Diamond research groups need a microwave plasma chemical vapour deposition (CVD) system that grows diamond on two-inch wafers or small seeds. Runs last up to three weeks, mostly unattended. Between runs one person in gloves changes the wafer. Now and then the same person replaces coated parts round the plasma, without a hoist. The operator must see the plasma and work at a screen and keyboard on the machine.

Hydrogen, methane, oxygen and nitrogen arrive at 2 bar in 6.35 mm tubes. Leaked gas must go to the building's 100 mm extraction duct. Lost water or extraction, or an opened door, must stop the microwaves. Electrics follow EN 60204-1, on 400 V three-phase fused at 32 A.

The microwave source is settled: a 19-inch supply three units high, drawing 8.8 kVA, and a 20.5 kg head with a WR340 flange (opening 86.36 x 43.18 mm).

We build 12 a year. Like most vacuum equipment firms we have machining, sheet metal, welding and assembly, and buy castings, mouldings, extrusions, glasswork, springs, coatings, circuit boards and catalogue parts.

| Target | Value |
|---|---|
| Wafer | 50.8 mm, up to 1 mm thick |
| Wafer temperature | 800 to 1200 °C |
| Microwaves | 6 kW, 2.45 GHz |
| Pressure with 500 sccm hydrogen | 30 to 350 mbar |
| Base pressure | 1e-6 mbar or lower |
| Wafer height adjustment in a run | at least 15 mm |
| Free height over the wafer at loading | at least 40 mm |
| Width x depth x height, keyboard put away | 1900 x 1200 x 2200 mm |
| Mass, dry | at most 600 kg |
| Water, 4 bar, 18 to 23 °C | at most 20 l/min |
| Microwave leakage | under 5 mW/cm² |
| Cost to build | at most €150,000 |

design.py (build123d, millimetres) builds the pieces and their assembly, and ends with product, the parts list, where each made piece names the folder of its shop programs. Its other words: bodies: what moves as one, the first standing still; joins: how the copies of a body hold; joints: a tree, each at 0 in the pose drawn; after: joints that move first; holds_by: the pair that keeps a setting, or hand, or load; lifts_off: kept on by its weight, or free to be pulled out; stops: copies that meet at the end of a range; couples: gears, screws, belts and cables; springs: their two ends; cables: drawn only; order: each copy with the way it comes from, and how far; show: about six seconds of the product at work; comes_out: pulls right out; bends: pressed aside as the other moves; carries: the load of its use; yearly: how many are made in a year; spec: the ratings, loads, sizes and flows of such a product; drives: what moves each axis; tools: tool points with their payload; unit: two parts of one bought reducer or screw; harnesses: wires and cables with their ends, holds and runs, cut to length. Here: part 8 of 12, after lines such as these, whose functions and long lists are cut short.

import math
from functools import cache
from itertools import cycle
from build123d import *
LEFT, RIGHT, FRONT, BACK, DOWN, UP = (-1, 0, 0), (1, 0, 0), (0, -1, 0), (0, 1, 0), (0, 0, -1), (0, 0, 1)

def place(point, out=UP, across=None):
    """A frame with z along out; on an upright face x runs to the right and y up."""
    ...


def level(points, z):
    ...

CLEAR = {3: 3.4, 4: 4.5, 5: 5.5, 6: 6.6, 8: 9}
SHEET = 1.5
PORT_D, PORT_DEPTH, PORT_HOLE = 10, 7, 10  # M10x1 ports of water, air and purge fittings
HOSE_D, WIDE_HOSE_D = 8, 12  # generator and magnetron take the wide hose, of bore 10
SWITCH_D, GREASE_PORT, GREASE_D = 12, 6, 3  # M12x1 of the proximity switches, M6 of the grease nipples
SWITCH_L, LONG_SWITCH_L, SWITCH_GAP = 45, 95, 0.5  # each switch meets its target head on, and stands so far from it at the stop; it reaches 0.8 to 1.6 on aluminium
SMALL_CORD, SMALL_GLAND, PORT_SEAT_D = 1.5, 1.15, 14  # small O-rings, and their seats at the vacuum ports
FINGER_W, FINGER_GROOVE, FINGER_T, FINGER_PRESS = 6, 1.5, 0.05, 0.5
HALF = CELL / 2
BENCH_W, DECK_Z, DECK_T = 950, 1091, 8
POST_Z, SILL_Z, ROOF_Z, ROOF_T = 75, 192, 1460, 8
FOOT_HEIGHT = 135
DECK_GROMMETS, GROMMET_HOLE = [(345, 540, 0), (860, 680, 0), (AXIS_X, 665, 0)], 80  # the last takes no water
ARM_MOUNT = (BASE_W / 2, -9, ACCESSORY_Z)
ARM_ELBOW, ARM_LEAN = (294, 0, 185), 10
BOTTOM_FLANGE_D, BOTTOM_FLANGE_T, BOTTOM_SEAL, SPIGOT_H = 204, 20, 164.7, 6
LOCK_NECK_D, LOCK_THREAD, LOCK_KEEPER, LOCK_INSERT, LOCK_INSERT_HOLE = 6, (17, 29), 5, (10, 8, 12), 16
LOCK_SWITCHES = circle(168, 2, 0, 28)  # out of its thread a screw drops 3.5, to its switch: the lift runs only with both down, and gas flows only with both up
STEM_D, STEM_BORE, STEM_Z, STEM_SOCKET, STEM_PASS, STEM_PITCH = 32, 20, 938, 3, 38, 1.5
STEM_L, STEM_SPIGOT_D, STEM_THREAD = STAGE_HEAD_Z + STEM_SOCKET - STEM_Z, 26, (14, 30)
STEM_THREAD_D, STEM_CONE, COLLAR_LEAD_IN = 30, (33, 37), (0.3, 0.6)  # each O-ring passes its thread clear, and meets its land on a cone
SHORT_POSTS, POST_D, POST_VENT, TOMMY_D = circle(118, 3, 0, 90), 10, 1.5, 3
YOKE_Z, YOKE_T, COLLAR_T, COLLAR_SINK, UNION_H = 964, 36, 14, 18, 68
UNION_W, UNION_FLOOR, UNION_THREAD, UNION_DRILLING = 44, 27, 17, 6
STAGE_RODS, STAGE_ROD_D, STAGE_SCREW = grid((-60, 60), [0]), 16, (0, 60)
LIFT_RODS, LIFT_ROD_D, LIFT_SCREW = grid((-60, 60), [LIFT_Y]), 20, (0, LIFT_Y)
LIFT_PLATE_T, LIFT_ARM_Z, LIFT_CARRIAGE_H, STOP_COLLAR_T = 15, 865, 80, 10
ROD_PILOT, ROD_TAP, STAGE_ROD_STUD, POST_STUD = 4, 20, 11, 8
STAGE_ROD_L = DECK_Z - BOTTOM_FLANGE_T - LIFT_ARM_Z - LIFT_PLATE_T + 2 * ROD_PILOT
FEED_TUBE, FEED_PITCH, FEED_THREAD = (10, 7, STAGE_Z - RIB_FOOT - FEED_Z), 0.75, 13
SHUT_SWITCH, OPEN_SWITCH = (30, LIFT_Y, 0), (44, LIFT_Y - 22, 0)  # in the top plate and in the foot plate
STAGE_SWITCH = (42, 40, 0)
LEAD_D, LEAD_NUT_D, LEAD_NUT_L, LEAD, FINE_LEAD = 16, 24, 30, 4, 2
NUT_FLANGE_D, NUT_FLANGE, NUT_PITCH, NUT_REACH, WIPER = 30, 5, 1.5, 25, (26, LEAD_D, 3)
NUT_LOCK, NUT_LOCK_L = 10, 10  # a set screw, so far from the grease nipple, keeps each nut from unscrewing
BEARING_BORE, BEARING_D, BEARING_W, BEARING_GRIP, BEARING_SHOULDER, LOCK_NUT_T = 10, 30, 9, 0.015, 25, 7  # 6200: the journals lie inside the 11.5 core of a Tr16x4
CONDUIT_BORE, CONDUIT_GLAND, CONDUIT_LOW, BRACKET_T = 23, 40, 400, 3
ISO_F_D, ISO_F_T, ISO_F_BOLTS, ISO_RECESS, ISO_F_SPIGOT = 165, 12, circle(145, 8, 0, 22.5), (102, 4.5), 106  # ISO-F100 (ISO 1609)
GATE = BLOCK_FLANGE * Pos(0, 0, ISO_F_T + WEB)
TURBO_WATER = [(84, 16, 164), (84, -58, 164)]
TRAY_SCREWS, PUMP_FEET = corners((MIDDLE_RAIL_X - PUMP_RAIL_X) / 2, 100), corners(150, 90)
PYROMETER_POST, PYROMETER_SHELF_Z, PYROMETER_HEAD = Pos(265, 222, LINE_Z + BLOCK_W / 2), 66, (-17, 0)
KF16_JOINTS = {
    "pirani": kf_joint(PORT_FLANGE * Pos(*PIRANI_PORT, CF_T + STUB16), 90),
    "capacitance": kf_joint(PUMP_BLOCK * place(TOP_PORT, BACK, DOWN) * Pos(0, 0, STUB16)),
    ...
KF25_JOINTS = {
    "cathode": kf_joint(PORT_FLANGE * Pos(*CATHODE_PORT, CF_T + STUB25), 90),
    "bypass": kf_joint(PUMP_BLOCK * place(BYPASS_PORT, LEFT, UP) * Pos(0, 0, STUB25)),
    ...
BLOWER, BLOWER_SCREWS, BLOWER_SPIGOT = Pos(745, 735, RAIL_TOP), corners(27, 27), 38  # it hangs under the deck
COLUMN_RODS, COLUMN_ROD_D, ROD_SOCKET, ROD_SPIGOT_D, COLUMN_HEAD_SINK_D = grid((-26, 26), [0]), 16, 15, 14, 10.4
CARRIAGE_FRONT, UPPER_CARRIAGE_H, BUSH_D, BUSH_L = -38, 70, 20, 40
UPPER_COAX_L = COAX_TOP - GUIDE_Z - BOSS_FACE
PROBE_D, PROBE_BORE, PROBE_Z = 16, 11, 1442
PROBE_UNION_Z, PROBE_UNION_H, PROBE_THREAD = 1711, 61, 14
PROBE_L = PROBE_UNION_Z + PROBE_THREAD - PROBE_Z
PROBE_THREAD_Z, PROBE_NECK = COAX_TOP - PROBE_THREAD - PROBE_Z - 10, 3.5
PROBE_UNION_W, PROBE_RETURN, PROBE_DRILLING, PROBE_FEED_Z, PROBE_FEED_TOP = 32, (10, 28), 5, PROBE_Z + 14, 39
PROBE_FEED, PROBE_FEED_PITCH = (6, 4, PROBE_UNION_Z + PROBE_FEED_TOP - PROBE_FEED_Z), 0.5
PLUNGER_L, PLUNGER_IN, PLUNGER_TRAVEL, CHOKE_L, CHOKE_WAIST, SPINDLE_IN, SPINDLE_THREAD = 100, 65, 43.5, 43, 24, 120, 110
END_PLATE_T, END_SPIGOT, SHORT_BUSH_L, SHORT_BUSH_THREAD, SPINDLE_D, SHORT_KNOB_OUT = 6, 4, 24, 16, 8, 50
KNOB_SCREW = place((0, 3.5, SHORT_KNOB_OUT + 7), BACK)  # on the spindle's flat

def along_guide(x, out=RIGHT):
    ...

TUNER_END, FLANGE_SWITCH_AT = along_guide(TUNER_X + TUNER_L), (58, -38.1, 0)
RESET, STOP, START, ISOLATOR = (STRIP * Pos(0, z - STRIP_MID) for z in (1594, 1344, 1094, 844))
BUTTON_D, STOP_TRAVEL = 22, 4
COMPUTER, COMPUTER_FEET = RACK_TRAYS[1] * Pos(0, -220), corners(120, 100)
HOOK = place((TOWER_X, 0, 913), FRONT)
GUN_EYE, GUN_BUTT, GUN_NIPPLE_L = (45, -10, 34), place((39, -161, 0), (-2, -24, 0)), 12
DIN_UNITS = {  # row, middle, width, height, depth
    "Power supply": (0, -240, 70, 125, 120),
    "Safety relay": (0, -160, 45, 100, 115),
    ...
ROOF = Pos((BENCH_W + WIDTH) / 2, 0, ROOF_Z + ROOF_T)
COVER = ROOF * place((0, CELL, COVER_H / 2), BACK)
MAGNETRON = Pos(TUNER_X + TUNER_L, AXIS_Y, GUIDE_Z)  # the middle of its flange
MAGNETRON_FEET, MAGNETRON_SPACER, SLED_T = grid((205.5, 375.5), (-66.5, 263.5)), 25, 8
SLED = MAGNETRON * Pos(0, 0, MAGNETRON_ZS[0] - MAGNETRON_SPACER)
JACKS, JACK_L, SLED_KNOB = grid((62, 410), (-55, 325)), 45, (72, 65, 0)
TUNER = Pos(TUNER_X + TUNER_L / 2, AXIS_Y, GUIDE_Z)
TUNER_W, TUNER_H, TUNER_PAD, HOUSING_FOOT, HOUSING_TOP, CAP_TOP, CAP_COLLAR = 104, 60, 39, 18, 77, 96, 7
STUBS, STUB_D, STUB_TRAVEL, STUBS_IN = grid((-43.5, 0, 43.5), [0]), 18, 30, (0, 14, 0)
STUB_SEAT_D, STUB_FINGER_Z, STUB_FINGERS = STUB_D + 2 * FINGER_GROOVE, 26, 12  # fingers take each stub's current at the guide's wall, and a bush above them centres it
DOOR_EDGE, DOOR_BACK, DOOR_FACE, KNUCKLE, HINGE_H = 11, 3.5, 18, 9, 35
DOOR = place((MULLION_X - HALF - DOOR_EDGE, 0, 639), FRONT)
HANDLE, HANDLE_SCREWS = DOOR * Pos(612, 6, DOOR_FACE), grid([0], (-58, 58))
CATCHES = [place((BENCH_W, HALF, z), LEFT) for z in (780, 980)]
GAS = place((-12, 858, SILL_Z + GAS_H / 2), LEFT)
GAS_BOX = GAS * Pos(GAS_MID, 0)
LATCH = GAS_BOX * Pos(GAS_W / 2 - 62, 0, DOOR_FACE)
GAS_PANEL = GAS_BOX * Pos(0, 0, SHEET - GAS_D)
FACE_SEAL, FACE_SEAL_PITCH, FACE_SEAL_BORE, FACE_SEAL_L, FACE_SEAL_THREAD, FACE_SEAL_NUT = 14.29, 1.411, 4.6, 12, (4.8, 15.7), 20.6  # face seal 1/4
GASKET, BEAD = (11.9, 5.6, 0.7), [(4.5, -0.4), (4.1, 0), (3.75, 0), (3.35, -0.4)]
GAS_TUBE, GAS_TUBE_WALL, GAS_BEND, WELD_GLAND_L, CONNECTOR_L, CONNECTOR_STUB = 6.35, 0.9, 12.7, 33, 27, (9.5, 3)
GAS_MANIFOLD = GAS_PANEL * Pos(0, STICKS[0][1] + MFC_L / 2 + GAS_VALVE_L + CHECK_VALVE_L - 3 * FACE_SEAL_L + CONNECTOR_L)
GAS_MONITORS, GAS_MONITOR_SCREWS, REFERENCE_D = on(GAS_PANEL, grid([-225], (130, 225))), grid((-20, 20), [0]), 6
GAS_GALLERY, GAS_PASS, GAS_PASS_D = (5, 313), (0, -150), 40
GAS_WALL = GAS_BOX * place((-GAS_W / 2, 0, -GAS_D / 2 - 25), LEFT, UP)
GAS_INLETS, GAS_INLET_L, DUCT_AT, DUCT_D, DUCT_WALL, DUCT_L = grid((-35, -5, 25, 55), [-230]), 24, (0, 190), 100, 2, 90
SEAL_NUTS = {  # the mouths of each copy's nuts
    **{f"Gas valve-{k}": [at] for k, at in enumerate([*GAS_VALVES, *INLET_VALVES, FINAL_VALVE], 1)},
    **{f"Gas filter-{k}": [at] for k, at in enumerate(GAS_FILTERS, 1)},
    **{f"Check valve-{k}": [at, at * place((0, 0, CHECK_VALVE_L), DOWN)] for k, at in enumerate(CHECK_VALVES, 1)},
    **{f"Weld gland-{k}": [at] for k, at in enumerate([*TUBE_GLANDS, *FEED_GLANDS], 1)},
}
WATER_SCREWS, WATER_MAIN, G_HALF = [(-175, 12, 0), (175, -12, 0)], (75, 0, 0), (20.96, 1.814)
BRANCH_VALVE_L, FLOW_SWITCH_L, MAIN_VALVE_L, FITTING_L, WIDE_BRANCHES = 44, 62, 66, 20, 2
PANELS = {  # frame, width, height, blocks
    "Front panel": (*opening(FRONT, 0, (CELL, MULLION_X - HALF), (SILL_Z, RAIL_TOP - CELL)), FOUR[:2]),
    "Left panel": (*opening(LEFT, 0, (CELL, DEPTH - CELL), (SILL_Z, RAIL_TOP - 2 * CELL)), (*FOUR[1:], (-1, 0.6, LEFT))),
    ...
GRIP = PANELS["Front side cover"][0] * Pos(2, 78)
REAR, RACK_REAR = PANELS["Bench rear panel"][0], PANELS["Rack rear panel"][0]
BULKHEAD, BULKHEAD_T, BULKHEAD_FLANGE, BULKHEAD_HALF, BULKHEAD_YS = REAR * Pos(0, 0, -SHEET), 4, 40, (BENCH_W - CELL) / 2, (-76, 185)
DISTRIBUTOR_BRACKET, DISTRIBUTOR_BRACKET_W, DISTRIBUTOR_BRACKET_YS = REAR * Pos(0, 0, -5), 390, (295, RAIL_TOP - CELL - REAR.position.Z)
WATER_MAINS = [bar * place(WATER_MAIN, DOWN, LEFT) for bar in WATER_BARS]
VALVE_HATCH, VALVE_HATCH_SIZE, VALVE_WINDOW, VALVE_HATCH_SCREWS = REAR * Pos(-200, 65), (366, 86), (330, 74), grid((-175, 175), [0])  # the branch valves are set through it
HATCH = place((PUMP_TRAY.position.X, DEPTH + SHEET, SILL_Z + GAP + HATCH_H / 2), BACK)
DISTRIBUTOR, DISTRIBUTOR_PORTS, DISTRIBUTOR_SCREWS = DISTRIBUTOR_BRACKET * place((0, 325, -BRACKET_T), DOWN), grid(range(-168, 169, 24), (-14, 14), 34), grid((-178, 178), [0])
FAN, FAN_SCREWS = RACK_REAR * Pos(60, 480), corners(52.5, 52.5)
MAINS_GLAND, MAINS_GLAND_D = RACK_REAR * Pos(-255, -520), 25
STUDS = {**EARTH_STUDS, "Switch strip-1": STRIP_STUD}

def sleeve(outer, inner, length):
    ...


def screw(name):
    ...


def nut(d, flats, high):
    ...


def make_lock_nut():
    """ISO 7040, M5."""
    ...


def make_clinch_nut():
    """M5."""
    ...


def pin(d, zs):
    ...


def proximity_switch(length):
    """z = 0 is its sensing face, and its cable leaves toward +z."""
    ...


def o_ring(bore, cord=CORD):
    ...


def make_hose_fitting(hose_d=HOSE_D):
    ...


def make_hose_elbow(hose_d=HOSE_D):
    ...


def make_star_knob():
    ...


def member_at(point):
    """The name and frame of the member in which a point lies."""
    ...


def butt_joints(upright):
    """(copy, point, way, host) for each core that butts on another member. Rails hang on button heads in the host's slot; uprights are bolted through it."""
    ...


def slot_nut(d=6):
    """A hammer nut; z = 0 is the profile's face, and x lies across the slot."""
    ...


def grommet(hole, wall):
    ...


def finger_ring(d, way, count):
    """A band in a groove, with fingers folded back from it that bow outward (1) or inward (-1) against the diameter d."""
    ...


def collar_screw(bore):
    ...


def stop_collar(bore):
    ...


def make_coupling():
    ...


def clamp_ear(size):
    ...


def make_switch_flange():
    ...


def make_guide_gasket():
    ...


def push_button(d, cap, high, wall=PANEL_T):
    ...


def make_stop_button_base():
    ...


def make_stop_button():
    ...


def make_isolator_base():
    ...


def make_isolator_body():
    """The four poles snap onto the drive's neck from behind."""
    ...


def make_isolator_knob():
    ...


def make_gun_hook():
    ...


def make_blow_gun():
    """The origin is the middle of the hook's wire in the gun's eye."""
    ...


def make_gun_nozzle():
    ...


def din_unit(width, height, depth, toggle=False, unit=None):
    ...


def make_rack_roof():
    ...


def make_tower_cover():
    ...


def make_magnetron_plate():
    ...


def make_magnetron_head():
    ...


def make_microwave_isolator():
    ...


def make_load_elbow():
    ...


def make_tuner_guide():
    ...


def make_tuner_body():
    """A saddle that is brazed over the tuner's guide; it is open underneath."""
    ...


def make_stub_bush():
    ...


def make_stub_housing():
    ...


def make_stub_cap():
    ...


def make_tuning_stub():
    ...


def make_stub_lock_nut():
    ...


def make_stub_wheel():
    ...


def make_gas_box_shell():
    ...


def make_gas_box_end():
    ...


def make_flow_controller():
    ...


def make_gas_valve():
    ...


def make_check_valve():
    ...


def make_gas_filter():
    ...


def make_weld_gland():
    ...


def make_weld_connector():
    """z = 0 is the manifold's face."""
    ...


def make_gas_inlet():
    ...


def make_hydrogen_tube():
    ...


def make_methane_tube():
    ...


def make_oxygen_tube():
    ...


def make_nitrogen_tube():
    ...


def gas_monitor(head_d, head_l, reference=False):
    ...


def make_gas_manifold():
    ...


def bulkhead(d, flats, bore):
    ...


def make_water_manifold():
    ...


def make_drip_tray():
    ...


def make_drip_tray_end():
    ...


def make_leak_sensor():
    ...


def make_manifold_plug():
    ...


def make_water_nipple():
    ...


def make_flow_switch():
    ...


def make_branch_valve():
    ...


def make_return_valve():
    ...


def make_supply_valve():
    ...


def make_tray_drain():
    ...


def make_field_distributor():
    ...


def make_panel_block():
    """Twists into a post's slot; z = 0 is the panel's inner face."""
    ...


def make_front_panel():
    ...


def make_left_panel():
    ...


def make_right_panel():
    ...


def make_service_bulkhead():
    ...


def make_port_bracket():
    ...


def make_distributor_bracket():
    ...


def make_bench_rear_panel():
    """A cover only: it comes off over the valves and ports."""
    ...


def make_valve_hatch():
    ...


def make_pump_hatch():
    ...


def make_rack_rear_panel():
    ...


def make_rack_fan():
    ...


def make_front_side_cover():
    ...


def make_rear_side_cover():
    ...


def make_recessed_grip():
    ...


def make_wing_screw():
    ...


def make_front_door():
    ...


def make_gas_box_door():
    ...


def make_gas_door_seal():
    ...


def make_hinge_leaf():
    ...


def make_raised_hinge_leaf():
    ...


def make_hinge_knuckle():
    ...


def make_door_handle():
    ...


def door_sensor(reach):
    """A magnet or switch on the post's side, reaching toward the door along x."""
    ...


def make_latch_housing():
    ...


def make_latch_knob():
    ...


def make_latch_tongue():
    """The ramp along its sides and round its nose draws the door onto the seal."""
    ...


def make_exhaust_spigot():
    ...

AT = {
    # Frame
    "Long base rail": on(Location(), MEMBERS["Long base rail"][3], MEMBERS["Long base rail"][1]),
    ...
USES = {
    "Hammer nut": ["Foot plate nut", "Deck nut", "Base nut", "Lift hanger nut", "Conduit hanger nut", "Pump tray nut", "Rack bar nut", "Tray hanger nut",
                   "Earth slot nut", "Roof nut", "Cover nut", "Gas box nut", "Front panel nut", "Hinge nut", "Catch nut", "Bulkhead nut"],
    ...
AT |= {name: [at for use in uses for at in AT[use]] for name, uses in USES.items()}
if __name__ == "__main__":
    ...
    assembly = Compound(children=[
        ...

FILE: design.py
        START * push_button(BUTTON_D, 29, 13),  # Start button-1
        STOP * make_stop_button_base(),  # Stop button base-1
        STOP * make_stop_button(),  # Stop button-1
        ISOLATOR * make_isolator_base(),  # Isolator base-1
        ISOLATOR * make_isolator_knob(),  # Isolator knob-1
        ISOLATOR * make_isolator_body(),  # Isolator body-1
        HOOK * slot_nut(3),  # Hook nut-1
        HOOK * make_gun_hook(),  # Gun hook-1
        HOOK * Pos(GUN_EYE) * make_blow_gun(),  # Blow gun-1
        HOOK * Pos(GUN_EYE) * make_gun_nozzle(),  # Gun nozzle-1
        # Tuner
        along_guide(TUNER.position.X) * make_tuner_guide(),  # Tuner guide-1
        TUNER * make_tuner_body(),  # Tuner body-1
        TUNER * Pos(0, 0, TUNER_PAD) * make_stub_housing(),  # Stub housing-1
        *[at * make_tuning_stub() for at in AT["Tuning stub"]],  # Tuning stub
        *[at * finger_ring(STUB_D, -1, STUB_FINGERS) for at in AT["Stub finger strip"]],  # Stub finger strip
        *[at * make_stub_bush() for at in AT["Stub bush"]],  # Stub bush
        TUNER_END * make_switch_flange(),  # Switch flange-1
        TUNER_END * make_guide_gasket(),  # Guide gasket-1
        TUNER * Pos(0, 0, HOUSING_TOP) * make_stub_cap(),  # Stub cap-1
        *[at * make_stub_lock_nut() for at in AT["Stub lock nut"]],  # Stub lock nut
        *[at * make_stub_wheel() for at in AT["Stub wheel"]],  # Stub wheel
        *[at * pin(3, (-10, 0)) for at in AT["Wheel set screw"]],  # Wheel set screw
        # Rack roof and magnetron head
        ROOF * make_rack_roof(),  # Rack roof-1
        COVER * make_tower_cover(),  # Tower cover-1
        *[at * pin(8, (-JACK_L, 0)) for at in AT["Jack stud"]],  # Jack stud
        SLED * make_magnetron_plate(),  # Magnetron plate-1
        MAGNETRON * make_magnetron_head(),  # Magnetron head-1
        MAGNETRON * make_microwave_isolator(),  # Microwave isolator-1
        MAGNETRON * make_load_elbow(),  # Load elbow-1
        # Gas box
        GAS_BOX * make_gas_box_shell(),  # Gas box shell-1
        *[at * make_gas_box_end() for at in AT["Gas box end"]],  # Gas box end
        GAS_WALL * Pos(DUCT_AT) * make_exhaust_spigot(),  # Exhaust spigot-1
        GAS_MANIFOLD * make_gas_manifold(),  # Gas manifold-1
        *[at * make_weld_connector() for at in AT["Weld connector"]],  # Weld connector
        *[at * make_gas_valve() for at in AT["Gas valve"]],  # Gas valve
        *[at * make_check_valve() for at in AT["Check valve"]],  # Check valve
        *[at * make_flow_controller() for at in AT["Flow controller"]],  # Flow controller
        *[at * make_gas_filter() for at in AT["Gas filter"]],  # Gas filter
        GAS_PANEL * make_hydrogen_tube(),  # Hydrogen tube-1
        GAS_PANEL * make_methane_tube(),  # Methane tube-1
        GAS_PANEL * make_oxygen_tube(),  # Oxygen tube-1
        GAS_PANEL * make_nitrogen_tube(),  # Nitrogen tube-1
        *[at * make_weld_gland() for at in AT["Weld gland"]],  # Weld gland
        *[at * sleeve(*GASKET) for at in AT["Seal gasket"]],  # Seal gasket
        GAS_MONITORS[0] * gas_monitor(50, 12, reference=True),  # Exhaust switch-1
        GAS_MONITORS[1] * gas_monitor(24, 30),  # Hydrogen sensor-1
        *[at * make_gas_inlet() for at in AT["Gas inlet"]],  # Gas inlet
        *[at * nut(FACE_SEAL, 19, 5) for at in AT["Gas inlet nut"]],  # Gas inlet nut
        GAS_BOX * make_gas_door_seal(),  # Gas door seal-1
        # Panels and services
        *[at * make_panel_block() for at in AT["Panel block"]],  # Panel block
        PANELS["Front panel"][0] * make_front_panel(),  # Front panel-1
        REAR * make_bench_rear_panel(),  # Bench rear panel-1
        HATCH * make_pump_hatch(),  # Pump hatch-1
        *[at * make_water_manifold() for at in AT["Water manifold"]],  # Water manifold
        *[at * make_manifold_plug() for at in AT["Manifold plug"]],  # Manifold plug
        *[at * make_water_nipple() for at in AT["Water nipple"]],  # Water nipple
        *[at * make_flow_switch() for at in AT["Flow switch"]],  # Flow switch
        *[at * make_drip_tray() for at in AT["Drip tray"]],  # Drip tray
        *[at * make_drip_tray_end() for at in AT["Drip tray end"]],  # Drip tray end
        *[at * make_leak_sensor() for at in AT["Leak sensor"]],  # Leak sensor
        *[at * make_tray_drain() for at in AT["Tray drain"]],  # Tray drain
        BULKHEAD * make_service_bulkhead(),  # Service bulkhead-1
        BULKHEAD * make_port_bracket(),  # Port bracket-1
        DISTRIBUTOR_BRACKET * make_distributor_bracket(),  # Distributor bracket-1
        VALVE_HATCH * make_valve_hatch(),  # Valve hatch-1
        WATER_MAINS[0] * make_supply_valve(),  # Supply valve-1
        WATER_MAINS[1] * make_return_valve(),  # Return valve-1
        *[at * make_branch_valve() for at in AT["Branch valve"]],  # Branch valve
        *[at * make_hose_fitting(WIDE_HOSE_D) for at in AT["Wide fitting"]],  # Wide fitting
        *[at * bulkhead(12, 17, 8) for at in AT["Service port"]],  # Service port
        DISTRIBUTOR * make_field_distributor(),  # Field distributor-1
        RACK_REAR * make_rack_rear_panel(),  # Rack rear panel-1
        FAN * Pos(0, 0, -SHEET) * make_rack_fan(),  # Rack fan-1
        MAINS_GLAND * bulkhead(MAINS_GLAND_D, 30, 16),  # Mains gland-1
        MAINS_GLAND * place((0, 0, -SHEET), DOWN) * nut(MAINS_GLAND_D, 30, 6),  # Gland nut-1
        PANELS["Left panel"][0] * make_left_panel(),  # Left panel-1
        PANELS["Right panel"][0] * make_right_panel(),  # Right panel-1
        PANELS["Front side cover"][0] * make_front_side_cover(),  # Front side cover-1
        PANELS["Rear side cover"][0] * make_rear_side_cover(),  # Rear side cover-1
        GRIP * make_recessed_grip(),  # Recessed grip-1
        *[at * make_wing_screw() for at in AT["Wing screw"]],  # Wing screw

        # Doors
        CATCHES[0] * door_sensor(HALF + DOOR_FACE - SHEET),  # Door magnet-1
        CATCHES[1] * door_sensor(HALF + DOOR_FACE - SHEET - 2),  # Door interlock-1
        DOOR * make_front_door(),  # Front door-1
        *[at * make_hinge_knuckle() for at in AT["Door hinge knuckle"]],  # Door hinge knuckle
        HANDLE * make_door_handle(),  # Door handle-1
        *[at * make_hinge_leaf() for at in AT["Door hinge leaf"]],  # Door hinge leaf
        GAS * make_gas_box_door(),  # Gas box door-1
        *[at * make_hinge_knuckle() for at in AT["Gas door hinge knuckle"]],  # Gas door hinge knuckle
        LATCH * make_latch_housing(),  # Latch housing-1
        LATCH * make_latch_knob(),  # Latch knob-1
        LATCH * Pos(0, 0, -DOOR_FACE - SHEET) * make_latch_tongue(),  # Latch tongue-1
        *[at * make_raised_hinge_leaf() for at in AT["Gas door hinge leaf"]],  # Gas door hinge leaf
        # Standard parts with several uses
        *[at * slot_nut() for at in AT["Hammer nut"]],  # Hammer nut
        *[at * grommet(GROMMET_HOLE, DECK_T) for at in AT["Cable grommet"]],  # Cable grommet
        *[at * stop_collar(STAGE_ROD_D) for at in AT["Stage stop"]],  # Stage stop
        *[at * sleeve(BUSH_D + 0.04, COLUMN_ROD_D + 0.06, BUSH_L) for at in AT["Carriage bush"]],  # Carriage bush
        *[at * sleeve(20, CLEAR[6], MAGNETRON_SPACER) for at in AT["Round spacer"]],  # Round spacer
        *[at * nut(BUTTON_D, 27, 6) for at in AT["Ring nut"]],  # Ring nut
        *[at * sleeve(BEARING_D, 17, BEARING_W) for at in AT["Bearing outer ring"]],  # Bearing outer ring
        *[at * sleeve(16.4, BEARING_BORE, BEARING_W) for at in AT["Bearing inner ring"]],  # Bearing inner ring
        *[at * make_coupling() for at in AT["Coupling"]],  # Coupling
        *[at * make_hose_elbow() for at in AT["Water elbow"]],  # Water elbow
        *[at * proximity_switch(LONG_SWITCH_L) for at in AT["Limit switch"]],  # Limit switch
        *[at * proximity_switch(SWITCH_L) for at in AT["Interlock switch"]],  # Interlock switch
        *[at * make_clinch_nut() for at in AT["Clinch nut"]],  # Clinch nut
        *[at * make_star_knob() for at in AT["Star knob"]],  # Star knob
        *[at * o_ring(PROBE_BORE, SMALL_CORD) for at in AT["Small O-ring"]],  # Small O-ring
        *[at * nut(8, 13, 6.8) for at in AT["Jack nut"]],  # Jack nut
        *[at * nut(12, 15, 3) for at in AT["M12 panel nut"]],  # M12 panel nut
        *[at * screw("ISO4762 M4x12") for at in AT["M4x12 cap screw"]],  # M4x12 cap screw
        *[at * screw("ISO4762 M4x20") for at in AT["M4x20 cap screw"]],  # M4x20 cap screw
        *[at * screw("ISO4762 M5x12") for at in AT["M5x12 cap screw"]],  # M5x12 cap screw
        *[at * screw("ISO4762 M5x16") for at in AT["M5x16 cap screw"]],  # M5x16 cap screw
        *[at * screw("ISO4762 M5x65") for at in AT["Motor screw"]],  # Motor screw
        *[at * screw("ISO4762 M6x16") for at in AT["M6x16 cap screw"]],  # M6x16 cap screw
        *[at * screw("ISO4762 M6x20") for at in AT["M6x20 cap screw"]],  # M6x20 cap screw
        *[at * screw("ISO4762 M6x25") for at in AT["M6x25 cap screw"]],  # M6x25 cap screw
        *[at * screw("ISO4762 M6x30") for at in AT["M6x30 cap screw"]],  # M6x30 cap screw
        *[at * screw("ISO4762 M6x45") for at in AT["M6x45 cap screw"]],  # M6x45 cap screw
        *[at * screw("ISO4762 M8x25") for at in AT["M8x25 cap screw"]],  # M8x25 cap screw
        *[at * screw("ISO4762 M8x30") for at in AT["M8x30 cap screw"]],  # M8x30 cap screw
        *[at * screw("ISO4762 M8x35") for at in AT["M8x35 cap screw"]],  # M8x35 cap screw
        *[at * screw("ISO4762 M8x50") for at in AT["M8x50 cap screw"]],  # M8x50 cap screw
        *[at * screw("ISO10642 M6x16") for at in AT["M6x16 countersunk screw"]],  # M6x16 countersunk screw
        *[at * screw("ISO7380 M3x6") for at in AT["M3x6 button screw"]],  # M3x6 button screw
        *[at * screw("ISO7380 M4x8") for at in AT["M4x8 button screw"]],  # M4x8 button screw
        *[at * screw("ISO7380 M4x10") for at in AT["M4x10 button screw"]],  # M4x10 button screw
        *[at * screw("ISO7380 M5x10") for at in AT["M5x10 button screw"]],  # M5x10 button screw
        *[at * screw("ISO7380 M5x20") for at in AT["M5x20 button screw"]],  # M5x20 button screw
        *[at * screw("ISO7380 M6x10") for at in AT["M6x10 button screw"]],  # M6x10 button screw
        *[at * screw("ISO7380 M6x12") for at in AT["M6x12 button screw"]],  # M6x12 button screw
        *[at * make_hose_fitting() for at in AT["Compression fitting"]],  # Compression fitting
        *[at * screw("ISO4762 M5x25") for at in AT["M5x25 cap screw"]],  # M5x25 cap screw
        *[at * screw("ISO4762 M6x35") for at in AT["M6x35 cap screw"]],  # M6x35 cap screw
        *[at * pin(5, (-NUT_LOCK_L, 0)) for at in AT["M5x10 set screw"]],  # M5x10 set screw
        *[at * make_lock_nut() for at in AT["M5 nut"]],  # M5 nut
        *[at * grommet(GAS_PASS_D, SHEET) for at in AT["Panel grommet"]],  # Panel grommet
        *[at * din_unit(*DIN_UNITS["Pump breaker"][2:], toggle=True) for at in AT["Two-pole breaker"]],  # Two-pole breaker
        *[at * din_unit(*DIN_UNITS["Pump contactor"][2:]) for at in AT["Contactor"]],  # Contactor
    ])


# ======== The product
def male(d, pitch, start, end):
    return {"male": True, "d": d, "pitch": pitch, "from": list(start), "to": list(end)}


def females(d, pitch, starts, way, depth):
    return [{"male": False, "d": d, "pitch": pitch, "from": list(Vector(p)), "to": list(Vector(p) + Vector(way) * depth)} for p in starts]


def seal_threads(*tips):
    return [male(FACE_SEAL, FACE_SEAL_PITCH, *[(tip * Pos(0, 0, -z)).position for z in FACE_SEAL_THREAD]) for tip in tips]


def made(folder, material, finish, **more):
    return {"folder": folder, "material": material, "finish": finish, **more}


def bought(name, finish, grams, **more):
    return {"bought": name, "finish": finish, "grams": grams, **more}


def a2(name):
    return {"bought": name, "material": "stainless steel A2", "finish": STAINLESS}


def locked(name):
    """Screws with a short grip stretch too little to stay tight beside the pumps; they are bought with a polyamide patch (DIN 267-28)."""
    return a2(f"{name} with thread lock patch")


def finger_strip(length):
    return bought(f"beryllium copper contact finger strip {FINGER_W} x {length}, soft, {FINGER_T} thick", "copper", round(0.005 * length, 1), material="beryllium copper", flexible=True)


def copies_of(name):
    piece, uses = next(((piece, uses) for piece, uses in USES.items() if name in uses), (name, [name]))
    before = sum(len(AT[use]) for use in uses[:uses.index(name)])
    return [f"{piece}-{before + k + 1}" for k in range(len(AT.get(name, [0])))]


def every(*names):
    """The copies of these pieces, or of these uses of a standard part; a copy's name stands for itself."""
    return [copy for name in names for copy in ([name] if name[-1].isdigit() else copies_of(name))]


def joined(name, host, how):
    """Each copy to the host, or to the host's copy of the same rank."""
    return [[copy, other, how] for copy, other in zip(every(name), cycle(every(host)))]


def placed(name):
    return list(zip(every(name), AT[name]))


def put(name, way, travel):
    return [{"put": [copy], "from": way, "travel": travel} for copy in every(name)]


def fitted(name, travel):
    """Each copy comes in along its own z axis; those that come the same way share a step."""
    ways = {}
    for copy, at in placed(name):
        ways.setdefault(tuple(round(v, 6) + 0 for v in Plane(at).z_dir), []).append(copy)
    return [{"put": copies, "from": way, "travel": travel} for way, copies in ways.items()]


def singly(name, travel):
    return [{"put": [copy], "from": Plane(at).z_dir, "travel": travel} for copy, at in placed(name)]


def by_way_of(steps, *moves):
    """The same steps, for pieces that are brought in from outside the frame by these further moves."""
    return [{"put": step["put"], "path": [Vector(step["from"]) * step["travel"], *moves]} for step in steps]


def units(names, way, travel):
    return [{"put": list(parts), "from": way, "travel": travel} for parts in zip(*map(every, names))]


def with_nuts(names, nuts, way, travel):
    """Each unit gets its lock nut first, and then goes in."""
    return [step for unit, copy in zip(units(names, way, travel), every(nuts))
            for step in ({"group": copy.lower(), "steps": [{"put": unit["put"]}, *put(copy, -Vector(way), travel)]}, {**unit, "put": [f"@{copy.lower()}"]})]


def twisted_in(name):
    return [{"put": [copy], "turn": {"at": at.position, "axis": Plane(at).z_dir, "angle": 90}, "from": Plane(at).z_dir, "travel": 15} for copy, at in placed(name)]


def block_step(copy, at):
    """A panel block turns a quarter away from its corner, and then leaves the slot."""
    way, slot = Plane(at).x_dir, at * Pos(0, 0, SHEET - HALF)
    angle = -90 if member_at((slot * Pos(0, -30)).position) else 90
    return {"put": [copy], "turn": {"at": slot.position, "axis": way, "angle": angle}, "from": -way, "travel": 20}


def rail(copy, way, travel):
    """A rail gets its screws first; their heads then slide along the slots of its neighbours."""
    screws = [{"put": [f"Rail screw-{k}"], "from": out, "travel": 30} for k, (member, _, out, _) in enumerate(butt_joints(False), 1) if member == copy]
    return [{"group": copy.lower(), "steps": [{"put": [copy]}, *screws]}, {"put": [f"@{copy.lower()}"], "from": way, "travel": travel}]


def upright_bolt(copy, way):
    k = [(member, out) for member, _, out, _ in butt_joints(True)].index((copy, Vector(way)))
    return {"put": [every("Upright bolt")[k]], "from": way, "travel": 115}


def upright(copy):
    return [*put(copy, UP, 60), upright_bolt(copy, DOWN)]


def hooked(name):
    return [{"put": [copy], "path": [Plane(at).z_dir * 2.5, Plane(at).x_dir * 25]} for copy, at in placed(name)]


def earthed(host):
    """The stud is welded on, and takes its nut."""
    k = list(STUDS).index(host)
    return [steps[k] for steps in (singly("Earth stud", 20) + singly("Strip earth stud", 20), singly("Earth nut", 20))]


def earthed_panel(name, way):
    return [{"group": name.lower(), "steps": [{"put": every(name)}, *earthed(*every(name))]}, {"put": [f"@{name.lower()}"], "from": way, "travel": 30}]


def drip_tray(k, way):
    """It is welded up, gets its sensor, and goes in; the outlet and its nut follow."""
    steps = [{"put": [f"Drip tray-{k}"]}, *singly("Drip tray end", 20)[2 * k - 2:2 * k], *put(f"Leak sensor-{k}", UP, 40)]
    return [{"group": f"drip tray {k}", "steps": steps}, {"put": [f"@drip tray {k}"], "from": way, "travel": 260}, *[singly(name, 40)[k - 1] for name in ("Tray drain", "Tray drain nut")]]


def sealed(name, way):
    """Each fitting has a gasket laid into its nuts, and then goes on."""
    owners = [copy for copy, mouths in SEAL_NUTS.items() for _ in mouths]
    steps = []
    for copy in every(name):
        gaskets = [{"put": [gasket], "from": -Plane(at).z_dir, "travel": 20} for owner, (gasket, at) in zip(owners, placed("Seal gasket")) if owner == copy]
        steps += [{"group": copy.lower(), "steps": [{"put": [copy]}, *gaskets]}, {"put": [f"@{copy.lower()}"], "from": way, "travel": 30}]
    return steps


def inlet_line(k, name):
    """A gland is welded to each end of the tube, which then goes onto its inlet."""
    ends = [*sealed(f"Weld gland-{2 * k + 1}", UP), *sealed(f"Weld gland-{2 * k + 2}", BACK)]
    return [{"group": name.lower(), "steps": [{"put": every(name)}, *ends]}, {"put": [f"@{name.lower()}"], "path": [[0, -45, 0], [-280, 0, 0]]}]


def hinge_line(door):
    return (door * Pos(0, 0, KNUCKLE)).position


KF_JOINTS = {16: KF16_JOINTS, 25: KF25_JOINTS}
KF_FLANGES = {  # what each clamp draws together
    16: [("KF16 stub-1", "Pirani gauge-1"), ("KF16 stub-2", "Capacitance gauge-1"), ("KF16 stub-3", "Backing valve-1"), ("Backing valve-1", "Backing hose-1"), ("Turbopump case-1", "Backing hose-1")],
    25: [("KF25 stub-1", "Cold cathode gauge-1"), ("KF25 stub-2", "Bypass valve-1"), ("Bypass valve-1", "KF25 weld flange-1"), ("KF25 weld flange-2", "Throttle case-1"),
         ("Throttle case-1", "KF25 weld flange-3"), ("KF25 weld flange-4", "Foreline hose-1"), ("Dry pump-1", "Foreline hose-1")],
}


def kf_ring_steps(size, joint, side=1):
    """The centring ring, then its O-ring."""
    k = list(KF_JOINTS[size]).index(joint) + 1
    return [{"put": [f"KF{size} {name}-{k}"], "from": Plane(KF_JOINTS[size][joint]).z_dir * side, "travel": 15} for name in ("ring", "O-ring")]


def kf_clamp_steps(size, joint, screw_travel=20):
    """Where one side is cramped, its half comes from the open side and is turned round behind the flanges."""
    k = 2 * list(KF_JOINTS[size]).index(joint)
    frame, (near, far) = Plane(KF_JOINTS[size][joint]), every(f"KF{size} clamp half")[k:k + 2]
    behind = {"put": [far], "from": -frame.y_dir, "travel": 25}
    if joint in ("capacitance", "bypass", "spool", "throttle"):
        behind |= {"turn": {"at": frame.origin, "axis": frame.z_dir, "angle": 180}, "from": frame.y_dir}
    return [behind, *put(near, frame.y_dir, 25), *singly(f"KF{size} clamp screw", screw_travel)[k:k + 2]]


ALU, PROFILE, PANEL_ALU = "aluminium 6061-T6", "aluminium 6063-T6", "aluminium 5052-H32"
SS304, SS316, SHAFT, DC01, DX51 = "stainless steel 304L", "stainless steel 316L", "hardened shaft steel", "steel DC01", "galvanised steel DX51D"
BRASS, QUARTZ, FKM = "brass C360", "quartz glass", "rubber FKM"
SATIN, BRIGHT, STAINLESS, STEEL, ZINC = "anodised aluminium", "aluminium", "stainless steel", "steel", "zinc steel"
GREY, LIGHT, IVORY = "#b3b1a9 paint", "#cfcdc3 paint", "#e2dfd0 paint"
BLACK, RED, YELLOW, RUBBER = "black plastic", "#b02424 plastic", "#e3c814 plastic", "black rubber"
PORT_THREAD, NUT_THREAD = [male(PORT_D, 1, (0, 0, 0), (0, 0, -PORT_DEPTH))], [male(LEAD_NUT_D, NUT_PITCH, (0, 0, 0), (0, 0, -LEAD_NUT_L))]
FOOT_THREAD = females(12, 1.75, [(0, 0, 0)], UP, FOOT_HEIGHT - POST_Z + 5)
SLOT_NUT = bought("hammer nut slot 8, M6", ZINC, 4, threads=females(6, 1, [(0, 0, -1)], DOWN, 7.3))
FITTING = bought("stainless compression fitting M10x1 with seal, for hose 8", STAINLESS, 20, threads=PORT_THREAD)
TAIL_THREAD = [male(BEARING_BORE, 1, (0, 0, 0), (0, 0, -LOCK_NUT_T - 1))]
MAIN_THREADS = [male(*G_HALF, (0, 0, 0), (0, 0, -12)), *females(*G_HALF, [(0, 0, MAIN_VALVE_L)], DOWN, 15)]
SEAL_NUT_THREAD = females(FACE_SEAL, FACE_SEAL_PITCH, [(0, 0, 0)], UP, FACE_SEAL_L)

PIECES = {
    # Frame
    "Long base rail": made("long_base_rail", PROFILE, SATIN),
    "Cross base rail": made("cross_base_rail", PROFILE, SATIN),
    "Middle base rail": made("middle_base_rail", PROFILE, SATIN),
    "Left post": made("left_post", PROFILE, SATIN, threads=FOOT_THREAD),
    "Right tower post": made("right_tower_post", PROFILE, SATIN, threads=FOOT_THREAD),
    "Right rear post": made("right_rear_post", PROFILE, SATIN, threads=FOOT_THREAD),
    "Left tower post": made("left_tower_post", PROFILE, SATIN),
    "Middle rear post": made("middle_rear_post", PROFILE, SATIN),
    "Door mullion": made("door_mullion", PROFILE, SATIN),
    "Side mullion": made("side_mullion", PROFILE, SATIN),
    "Deck beam": made("deck_beam", PROFILE, SATIN),
    "Roof rail": made("roof_rail", PROFILE, SATIN),
    "Rear roof rail": made("rear_roof_rail", PROFILE, SATIN),
    "Tower rail": made("tower_rail", PROFILE, SATIN),
    "Bench rail": made("bench_rail", PROFILE, SATIN),
    "Left top rail": made("left_top_rail", PROFILE, SATIN),
    "Rail screw": a2("ISO7380 M8x25"),
    "End cap": bought("profile end cap 45 x 90", BLACK, 14, material="PA6"),
    "Foot plate": made("foot_plate", "mild steel S235", ZINC),
    "Levelling foot": bought("levelling foot 80, M12 x 125", BLACK, 60, material="PA6"),
    "Foot spindle": bought("levelling foot 80, M12 x 125", ZINC, 110, threads=[male(12, 1.75, (0, 0, 30), (0, 0, FOOT_HEIGHT))]),
    "Foot lock nut": {"bought": "ISO4035 M12"},
    "Deck": made("deck", ALU, SATIN),
    "Post slot cover": bought("slot cover strip 8 x 918", SATIN, 14, material="PP"),
    "Tower slot cover": bought("slot cover strip 8 x 794", SATIN, 12, material="PP"),
    # Reactor base and bell jar
    "Reactor base": made("reactor_base", ALU, BRIGHT),
    "Base water ring": made("base_water_ring", ALU, BRIGHT),
    "Base screw": a2("ISO4762 M6x40"),
    "Guide pin": {"bought": "ISO2338 6x20"},
    "Gas adapter": bought("male connector 316L, face seal 1/4 to M10x1 with FKM seal", STAINLESS, 30, material=SS316, threads=PORT_THREAD + seal_threads(Pos(0, 0, CONNECTOR_L))),
    "Gas ring": made("gas_ring", ALU, BRIGHT),
    "Jar O-ring": {"bought": "ORING 183.7x3.53", "material": FKM},
    "Jar pad": bought("PTFE flat ring 170 x 180 x 1", "white plastic", 6, material="PTFE"),
    "Bell jar": made("bell_jar", QUARTZ, "clear"),
    "Jar cushion ring": bought("expanded PTFE flat ring 170 x 180 x 2", "white plastic", 4, material="PTFE"),
    "Jar clamp": made("jar_clamp", ALU, BRIGHT),
    "Cavity finger strip": finger_strip(780),
    "Pyrometer arm foot": bought("articulated friction arm 280 with central clamp", "black paint", 260, threads=[male(8, 1.25, Vector(ARM_MOUNT) - ARM_ELBOW, Vector(ARM_MOUNT) - ARM_ELBOW - (10, 0, 0))]),
    "Pyrometer arm link": bought("articulated friction arm 280 with central clamp", "black paint", 150),
    # Stage
    "Bottom flange": made("bottom_flange", SS316, STAINLESS, threads=females(8, 1.25, level(STAGE_RODS, ROD_PILOT - BOTTOM_FLANGE_T), UP, 13) + females(5, 0.8, level(SHORT_POSTS, SPIGOT_H), DOWN, 10)),
    "Bellows neck": made("bellows_neck", SS316, STAINLESS),
    "Neck O-ring": {"bought": "ORING 47.2x3.53", "material": FKM},
    "Stage bellows": made("stage_bellows", SS316, STAINLESS),
    "Bellows collar": made("bellows_collar", SS316, STAINLESS),
    "Collar O-ring": {"bought": "ORING 31.5x1.5", "material": FKM},
    "Stage stem": made("stage_stem", SS316, STAINLESS, threads=[male(STEM_THREAD_D, STEM_PITCH, *[(0, 0, z) for z in STEM_THREAD])]),
    "Stage head": made("stage_head", SS316, STAINLESS),
    "Stem O-ring": {"bought": "ORING 23.6x1.5", "material": "rubber EPDM"},
    "Stage cap": made("stage_cap", "copper OFHC", "copper"),
    "Stage baffle": made("stage_baffle", "copper OFHC", "copper"),
    "Bottom O-ring": {"bought": "ORING 164.7x3.53", "material": FKM},
    "Short post": made("short_post", SS316, STAINLESS, threads=[male(5, 0.8, (0, 0, 0), (0, 0, -8))]),
    "Lower short": made("lower_short", SS316, STAINLESS),
    "Finger strip": finger_strip(470),
    "Stage finger strip": finger_strip(197),
    "Stage tube": made("stage_tube", QUARTZ, "clear"),
    "Stage rod": made("stage_rod", SHAFT, STEEL, threads=[male(8, 1.25, (0, 0, STAGE_ROD_L), (0, 0, STAGE_ROD_L + STAGE_ROD_STUD))]),
    "Stage yoke": made("stage_yoke", ALU, BRIGHT),
    "Stage bushing": bought("linear ball bushing 16 x 26 x 36, greased, with wiper seals", STEEL, 60),
    "Stage nut": bought("lead screw Tr16x2 with bronze nut, ends machined", "bronze", 85, threads=NUT_THREAD),
    "Screw wiper": bought("self-adhesive felt wiper ring 16 x 26 x 3", "#d8d2c0 felt", 0.4, material="felt"),
    "Grease nipple": bought("grease nipple DIN 71412 A M6", ZINC, 3, threads=[male(6, 1, (0, 0, 0), (0, 0, -5.5))]),
    "Angled grease nipple": bought("grease nipple DIN 71412 C M6, 90 degrees", ZINC, 8, threads=[male(6, 1, (0, 0, 0), (0, 0, -5.5))]),
    "Lock screw": made("lock_screw", BRASS, "brass", threads=[male(8, 1.25, *[(0, 0, z) for z in LOCK_THREAD])]),
    "Thread insert": bought("self-locking stainless thread insert M8 in M10x1, 12 long", STAINLESS, 3,
                            threads=[male(LOCK_INSERT[0], 1, (0, 0, 0), (0, 0, LOCK_INSERT[2])), *females(8, 1.25, [(0, 0, 0)], UP, LOCK_INSERT[2])]),
    "Stage union": made("stage_union", SS304, STAINLESS, threads=females(STEM_THREAD_D, STEM_PITCH, [(0, 0, UNION_H)], DOWN, 14.5) + females(FEED_TUBE[0], FEED_PITCH, [(0, 0, UNION_FLOOR)], DOWN, 10.5)),
    "Stage feed tube": made("stage_feed_tube", SS316, STAINLESS, threads=[male(FEED_TUBE[0], FEED_PITCH, (0, 0, FEED_THREAD), (0, 0, 0))]),
    "Stage lead screw": bought("lead screw Tr16x2 with bronze nut, ends machined", STEEL, 210, threads=TAIL_THREAD),
    "Lift arm": made("lift_arm", ALU, BRIGHT, threads=females(SWITCH_D, 1, [STAGE_SWITCH, *LOCK_SWITCHES], UP, LIFT_PLATE_T)),
    "Bearing lock nut": bought("self-locking slotted nut M10x1", "blackened steel", 9, threads=females(BEARING_BORE, 1, [(0, 0, 0)], DOWN, LOCK_NUT_T)),
    "Motor spacer": made("motor_spacer", ALU, BRIGHT),
    "Stage motor case": bought("stepper motor NEMA 23, 0.9 N m, 24 V, with encoder", "black paint", 730),
    "Stage motor shaft": bought("stepper motor NEMA 23, 0.9 N m, 24 V, with encoder", STEEL, 20),
    "Holder spacer": made("holder_spacer", "molybdenum", "molybdenum"),
    "Substrate holder": made("substrate_holder", "molybdenum", "molybdenum"),
    "Substrate": bought("silicon wafer 50.8 x 1", "#30343c plastic", 5, material="silicon", prop=True),
    # Loading lift
    "Lift carriage": made("lift_carriage", ALU, BRIGHT),
    "Lift bushing": bought("linear ball bushing 20 x 32 x 80, greased, with wiper seals", STEEL, 180),
    "Lift nut": bought("lead screw Tr16x4 x 515 with bronze nut, ends machined", "bronze", 85),
    "Lift lead screw": bought("lead screw Tr16x4 x 515 with bronze nut, ends machined", STEEL, 640, threads=TAIL_THREAD),
    "Lift rod": made("lift_rod", SHAFT, STEEL),
    "Lift stop": bought("slit shaft collar 20 x 40 x 10", STEEL, 70, threads=females(4, 0.7, [collar_screw(LIFT_ROD_D).position - (0, 4.75, 0)], FRONT, 12)),
    "Lift foot plate": made("lift_foot_plate", ALU, BRIGHT, threads=females(SWITCH_D, 1, [OPEN_SWITCH], UP, LIFT_PLATE_T)),
    "Lift back plate": made("lift_back_plate", ALU, BRIGHT),
    "Lift top plate": made("lift_top_plate", ALU, BRIGHT, threads=females(SWITCH_D, 1, [SHUT_SWITCH], UP, LIFT_PLATE_T)),
    "Lift motor case": bought("stepper motor NEMA 23, 1.9 N m, 24 V, with encoder", "black paint", 1180),
    "Lift motor shaft": bought("stepper motor NEMA 23, 1.9 N m, 24 V, with encoder", STEEL, 20),
    "Bearing spring": bought("wave spring washer 22 x 29 for bearing 6200, free height 3", STEEL, 1, material="spring steel"),
    "Conduit bracket": made("conduit_bracket", DX51, ZINC),
    "Conduit hanger": made("conduit_hanger", DX51, ZINC),
    "Conduit gland": bought("swivel gland M40x1.5 for corrugated conduit NW 23", BLACK, 35, material="PA6", threads=[male(CONDUIT_GLAND, 1.5, (0, 0, 0), (0, 0, -22))]),
    "Conduit gland nut": bought("gland nut M40x1.5", BLACK, 5, material="PA6", threads=females(CONDUIT_GLAND, 1.5, [(0, 0, 0)], UP, 7)),
    # Vacuum line
    "Pump block": made("pump_block", SS304, STAINLESS),
    "Block flange": made("block_flange", SS304, STAINLESS),
    "Gauge nipple": made("gauge_nipple", SS304, STAINLESS),
    "KF16 stub": made("kf16_stub", SS304, STAINLESS),
    "KF25 stub": made("kf25_stub", SS304, STAINLESS),
    "Block O-ring": {"bought": "ORING 107.5x3.53", "material": FKM},
    "CF gasket": bought("copper gasket CF100", "copper", 58, material="copper OFHC"),
    "Port flange": made("port_flange", SS304, STAINLESS),
    "Vent valve": bought("pneumatic vent valve M10x1, normally shut", STAINLESS, 180, threads=PORT_THREAD),
    "Relief valve": bought("poppet relief valve 316L, M10x1 to tube 6, opens at 0.07 bar", STAINLESS, 65, threads=PORT_THREAD),
    "Purge valve": bought("solenoid purge valve M10x1, 24 V 4 W, normally shut", "#b5b7b8 plastic", 160, threads=PORT_THREAD),
    "Gate valve case": bought("gate valve DN100, ISO-F to ISO-K, with pneumatic cylinder 40 x 115 and position switches", BRIGHT, 4200,
                              threads=females(8, 1.25, ISO_F_BOLTS, UP, ISO_F_T) + females(6, 1, [(GATE.inverse() * PYROMETER_POST).position], FRONT, 10)),
    "Gate valve plate": bought("gate valve DN100, ISO-F to ISO-K, with pneumatic cylinder 40 x 115 and position switches", STAINLESS, 600),
    "Gate pilot valve": bought("gate valve DN100, ISO-F to ISO-K, with pneumatic cylinder 40 x 115 and position switches", BLACK, 150),
    "ISO ring": bought("centring ring ISO100", BRIGHT, 14, material=ALU),
    "ISO O-ring": {"bought": "ORING 104x5.33", "material": FKM},
    "Turbopump case": bought("turbomolecular pump 260 l/s ISO-K100 with motor and drive, 24 V 300 W", BRIGHT, 5600, threads=females(PORT_D, 1, TURBO_WATER, UP, 10)),
    "Turbopump rotor": bought("turbomolecular pump 260 l/s ISO-K100 with motor and drive, 24 V 300 W", BRIGHT, 900),
    "Tapped claw": bought("double claw clamp ISO-K M8, tapped half", ZINC, 45, threads=females(8, 1.25, [(0, 0, 0)], UP, 19)),
    "Plain claw": bought("double claw clamp ISO-K M8, plain half", ZINC, 45),
    "Claw screw": a2("ISO4762 M8x40"),
    "KF16 ring": bought("centring ring KF16", STAINLESS, 3, material=SS304),
    "KF16 O-ring": {"bought": "ORING 18x5", "material": FKM},
    "KF16 clamp half": bought("half of a bolted clamp KF16", BRIGHT, 16, threads=females(4, 0.7, [(-clamp_ear(16), 0.5, 0)], BACK, 6)),
    "KF25 ring": bought("centring ring KF25", STAINLESS, 8, material=SS304),
    "KF25 O-ring": {"bought": "ORING 28x5", "material": FKM},
    "KF25 clamp half": bought("half of a bolted clamp KF25", BRIGHT, 25, threads=females(4, 0.7, [(-clamp_ear(25), 0.5, 0)], BACK, 6)),
    "Cold cathode gauge": bought("cold cathode gauge KF25, 24 V 2 W", "#45423d paint", 450),
    "Pirani gauge": bought("Pirani gauge KF16 with plug, 24 V 1 W", "#7a1f24 plastic", 90),
    "Pirani plug": bought("Pirani gauge KF16 with plug, 24 V 1 W", "#4a4a50 plastic", 30),
    "Capacitance gauge": bought("capacitance gauge 1000 mbar KF16, 24 V 1 W", "black paint", 320),
    "Bypass valve": bought("pneumatic angle valve KF25 with 24 V pilot, normally shut", BRIGHT, 620),
    "Bypass spool": made("bypass_spool", SS304, STAINLESS),
    "KF25 weld flange": made("kf25_weld_flange", SS304, STAINLESS),
    "Throttle case": bought("bellows-sealed needle control valve KF25, seat 6, with linear stepper motor and encoder, 24 V 12 W", BRIGHT, 900),
    "Throttle needle": bought("bellows-sealed needle control valve KF25, seat 6, with linear stepper motor and encoder, 24 V 12 W", STAINLESS, 20),
    "Foreline": made("foreline", SS304, STAINLESS),
    "Backing pipe": made("backing_pipe", SS304, STAINLESS),
    "Backing valve": bought("pneumatic in-line valve KF16, normally shut", STAINLESS, 480),
    "Backing hose": bought("corrugated stainless hose KF16 x 650", STAINLESS, 210),
    "Foreline hose": bought("corrugated stainless hose KF25 x 600", STAINLESS, 300),
    "Pump tray": made("pump_tray", DC01, GREY),
    "Dry pump": bought("dry scroll pump 10 m3/h KF25, 230 V 400 W", "#55585c paint", 25000, threads=females(6, 1, PUMP_FEET, UP, 16)),
    "Pyrometer post": made("pyrometer_post", SS304, STAINLESS, threads=[male(6, 1, (0, 0, 0), (0, 0, -8))]),
    "Pyrometer rest": made("pyrometer_rest", ALU, BRIGHT),
    "Pyrometer head": bought("lens head of a two-colour fibre pyrometer, M10x1", STAINLESS, 45, threads=[male(10, 1, (0, 0, 0), (0, 0, -12))]),
    # Column
    "Column foot": made("column_foot", ALU, SATIN),
    "Column": made("column", ALU, SATIN),
    "Column backing plate": made("column_backing_plate", ALU, BRIGHT),
    "Column foot screw": a2("ISO4762 M6x65"),
    "Portal post": made("portal_post", PROFILE, SATIN),
    "Portal bar": made("portal_bar", PROFILE, SATIN),
    "Portal cap": bought("profile end cap 30 x 30", BLACK, 3, material="PA6"),
    "Instrument arm": made("instrument_arm", ALU, SATIN),
    "Instrument arm screw": a2("ISO4762 M4x30"),
    "Column rod": made("column_rod", SHAFT, STEEL),
    "Switch bracket": made("switch_bracket", PANEL_ALU, BRIGHT),
    # Cavity and lid
    "Cavity lid": made("cavity_lid", ALU, BRIGHT),
    "Lid water ring": made("lid_water_ring", ALU, BRIGHT),
    "Cavity wall": made("cavity_wall", ALU, BRIGHT),
    "Lid dowel": {"bought": "ISO2338 4x12"},
    "Lid screw": a2("ISO4762 M5x90"),
    "Window screen": made("window_screen", "stainless steel 304", STAINLESS),
    "Top short": made("top_short", ALU, BRIGHT),
    "Top finger strip": finger_strip(700),
    "Coax finger strip": finger_strip(160),
    "Push screw": a2("ISO4026 M6x16"),

    "Jar blower": bought("brushless radial blower, 100 m3/h at 60 mbar, 230 V 500 W", BRIGHT, 2700, threads=females(6, 1, BLOWER_SCREWS, DOWN, 10)),
    "Air hood": made("air_hood", ALU, BRIGHT),
    "Air switch": bought("air pressure switch M10x1, 5 to 25 mbar, 24 V", BLACK, 30, threads=PORT_THREAD),
    "Light sensor": bought("plasma light sensor M10x1, 24 V", STAINLESS, 60, threads=PORT_THREAD),
    "Lid arm": made("lid_arm", ALU, BRIGHT),
    "Lower carriage": made("lower_carriage", ALU, BRIGHT),
    "Column nut": bought("lead screw Tr16x4 x 730 with bronze nut, ends machined", "bronze", 85, threads=NUT_THREAD),
    "Head web": made("head_web", ALU, BRIGHT),
    # Transition, probe and sliding short
    "Transition guide": made("transition_guide", PROFILE, IVORY),
    "Plain guide flange": made("plain_guide_flange", ALU, IVORY),
    "Tapped guide flange": made("tapped_guide_flange", ALU, IVORY),
    "Coax boss": made("coax_boss", ALU, IVORY),
    "Lower coax": made("lower_coax", BRASS, "brass"),
    "Upper coax": made("upper_coax", BRASS, "brass", threads=females(PROBE_D, 1, [(0, 0, UPPER_COAX_L)], DOWN, PROBE_THREAD)),
    "Probe spacer": made("probe_spacer", "PTFE", "white plastic"),
    "Probe": made("probe", "copper", "silver", threads=[male(PROBE_D, 1, (0, 0, PROBE_THREAD_Z), (0, 0, PROBE_L - PROBE_NECK))]),
    "Probe lock nut": {"bought": "ISO4035 M16x1"},
    "Probe union": made("probe_union", ALU, "black paint", threads=females(PROBE_D, 1, [(0, 0, 0)], UP, PROBE_THREAD) + females(PROBE_FEED[0], PROBE_FEED_PITCH, [(0, 0, PROBE_RETURN[1])], UP, 12)),
    "Probe feed tube": made("probe_feed_tube", SS316, STAINLESS, threads=[male(PROBE_FEED[0], PROBE_FEED_PITCH, (0, 0, PROBE_FEED[2] - FEED_THREAD), (0, 0, PROBE_FEED[2]))]),
    "Bleed elbow": bought("stainless compression elbow M10x1 for hose 4", STAINLESS, 40, threads=PORT_THREAD),
    "Head bridge": made("head_bridge", ALU, SATIN),
    "Upper carriage": made("upper_carriage", ALU, BRIGHT),
    "Column lead screw": bought("lead screw Tr16x4 x 730 with bronze nut, ends machined", "blackened steel", 930),
    "Column head": made("column_head", ALU, SATIN),
    "Handwheel": bought("dished handwheel 120 with revolving grip, bore 10", "#2c2c2c plastic", 260, threads=females(5, 0.8, [(0, BEARING_BORE / 2, 7)], BACK, 11)),
    "Short guide": made("short_guide", PROFILE, IVORY),
    "Short end plate": made("short_end_plate", ALU, IVORY, threads=females(16, 1, [(0, 0, -END_SPIGOT)], UP, END_PLATE_T + END_SPIGOT)),
    "Stop boss": made("stop_boss", ALU, IVORY),
    "Short bush": made("short_bush", BRASS, "brass", threads=[male(16, 1, (0, 0, 0), (0, 0, -END_PLATE_T - END_SPIGOT))]),
    "Short spindle": made("short_spindle", SS304, STAINLESS, threads=[male(8, 1.25, (0, 0, PLUNGER_TRAVEL - PLUNGER_IN + 4), (0, 0, -SPINDLE_IN))]),
    "Spindle clip": {"bought": "DIN6799 6"},
    "Short knob": bought("round knob 50 with brass bush, bore 8", BLACK, 45, threads=females(4, 0.7, [(0, 4, KNOB_SCREW.position.Z - SHORT_KNOB_OUT)], BACK, 5.5)),
    "Knob set screw": {"bought": "ISO4026 M4x6"},
    "Short plunger": made("short_plunger", ALU, BRIGHT, threads=females(8, 1.25, [(0, 0, PLUNGER_L / 2)], DOWN, 20)),
    "Plunger pad": made("plunger_pad", "PTFE", "white plastic"),
    # Rack
    "Left rack bar": made("left_rack_bar", ALU, SATIN),
    "Right rack bar": made("right_rack_bar", ALU, SATIN),
    "Rear left rack bar": made("rear_left_rack_bar", ALU, SATIN),
    "Middle rack bar": made("middle_rack_bar", ALU, SATIN),
    "Rear middle rack bar": made("rear_middle_rack_bar", ALU, SATIN),
    "Rack tray": made("rack_tray", DX51, ZINC),
    "Computer": bought("industrial computer 230 V 90 W", "black paint", 4500, threads=females(4, 0.7, COMPUTER_FEET, UP, 8)),
    # Electrics
    "Gear plate": made("gear_plate", DX51, ZINC),
    "Board standoff": {"bought": "STANDOFF M3x10"},
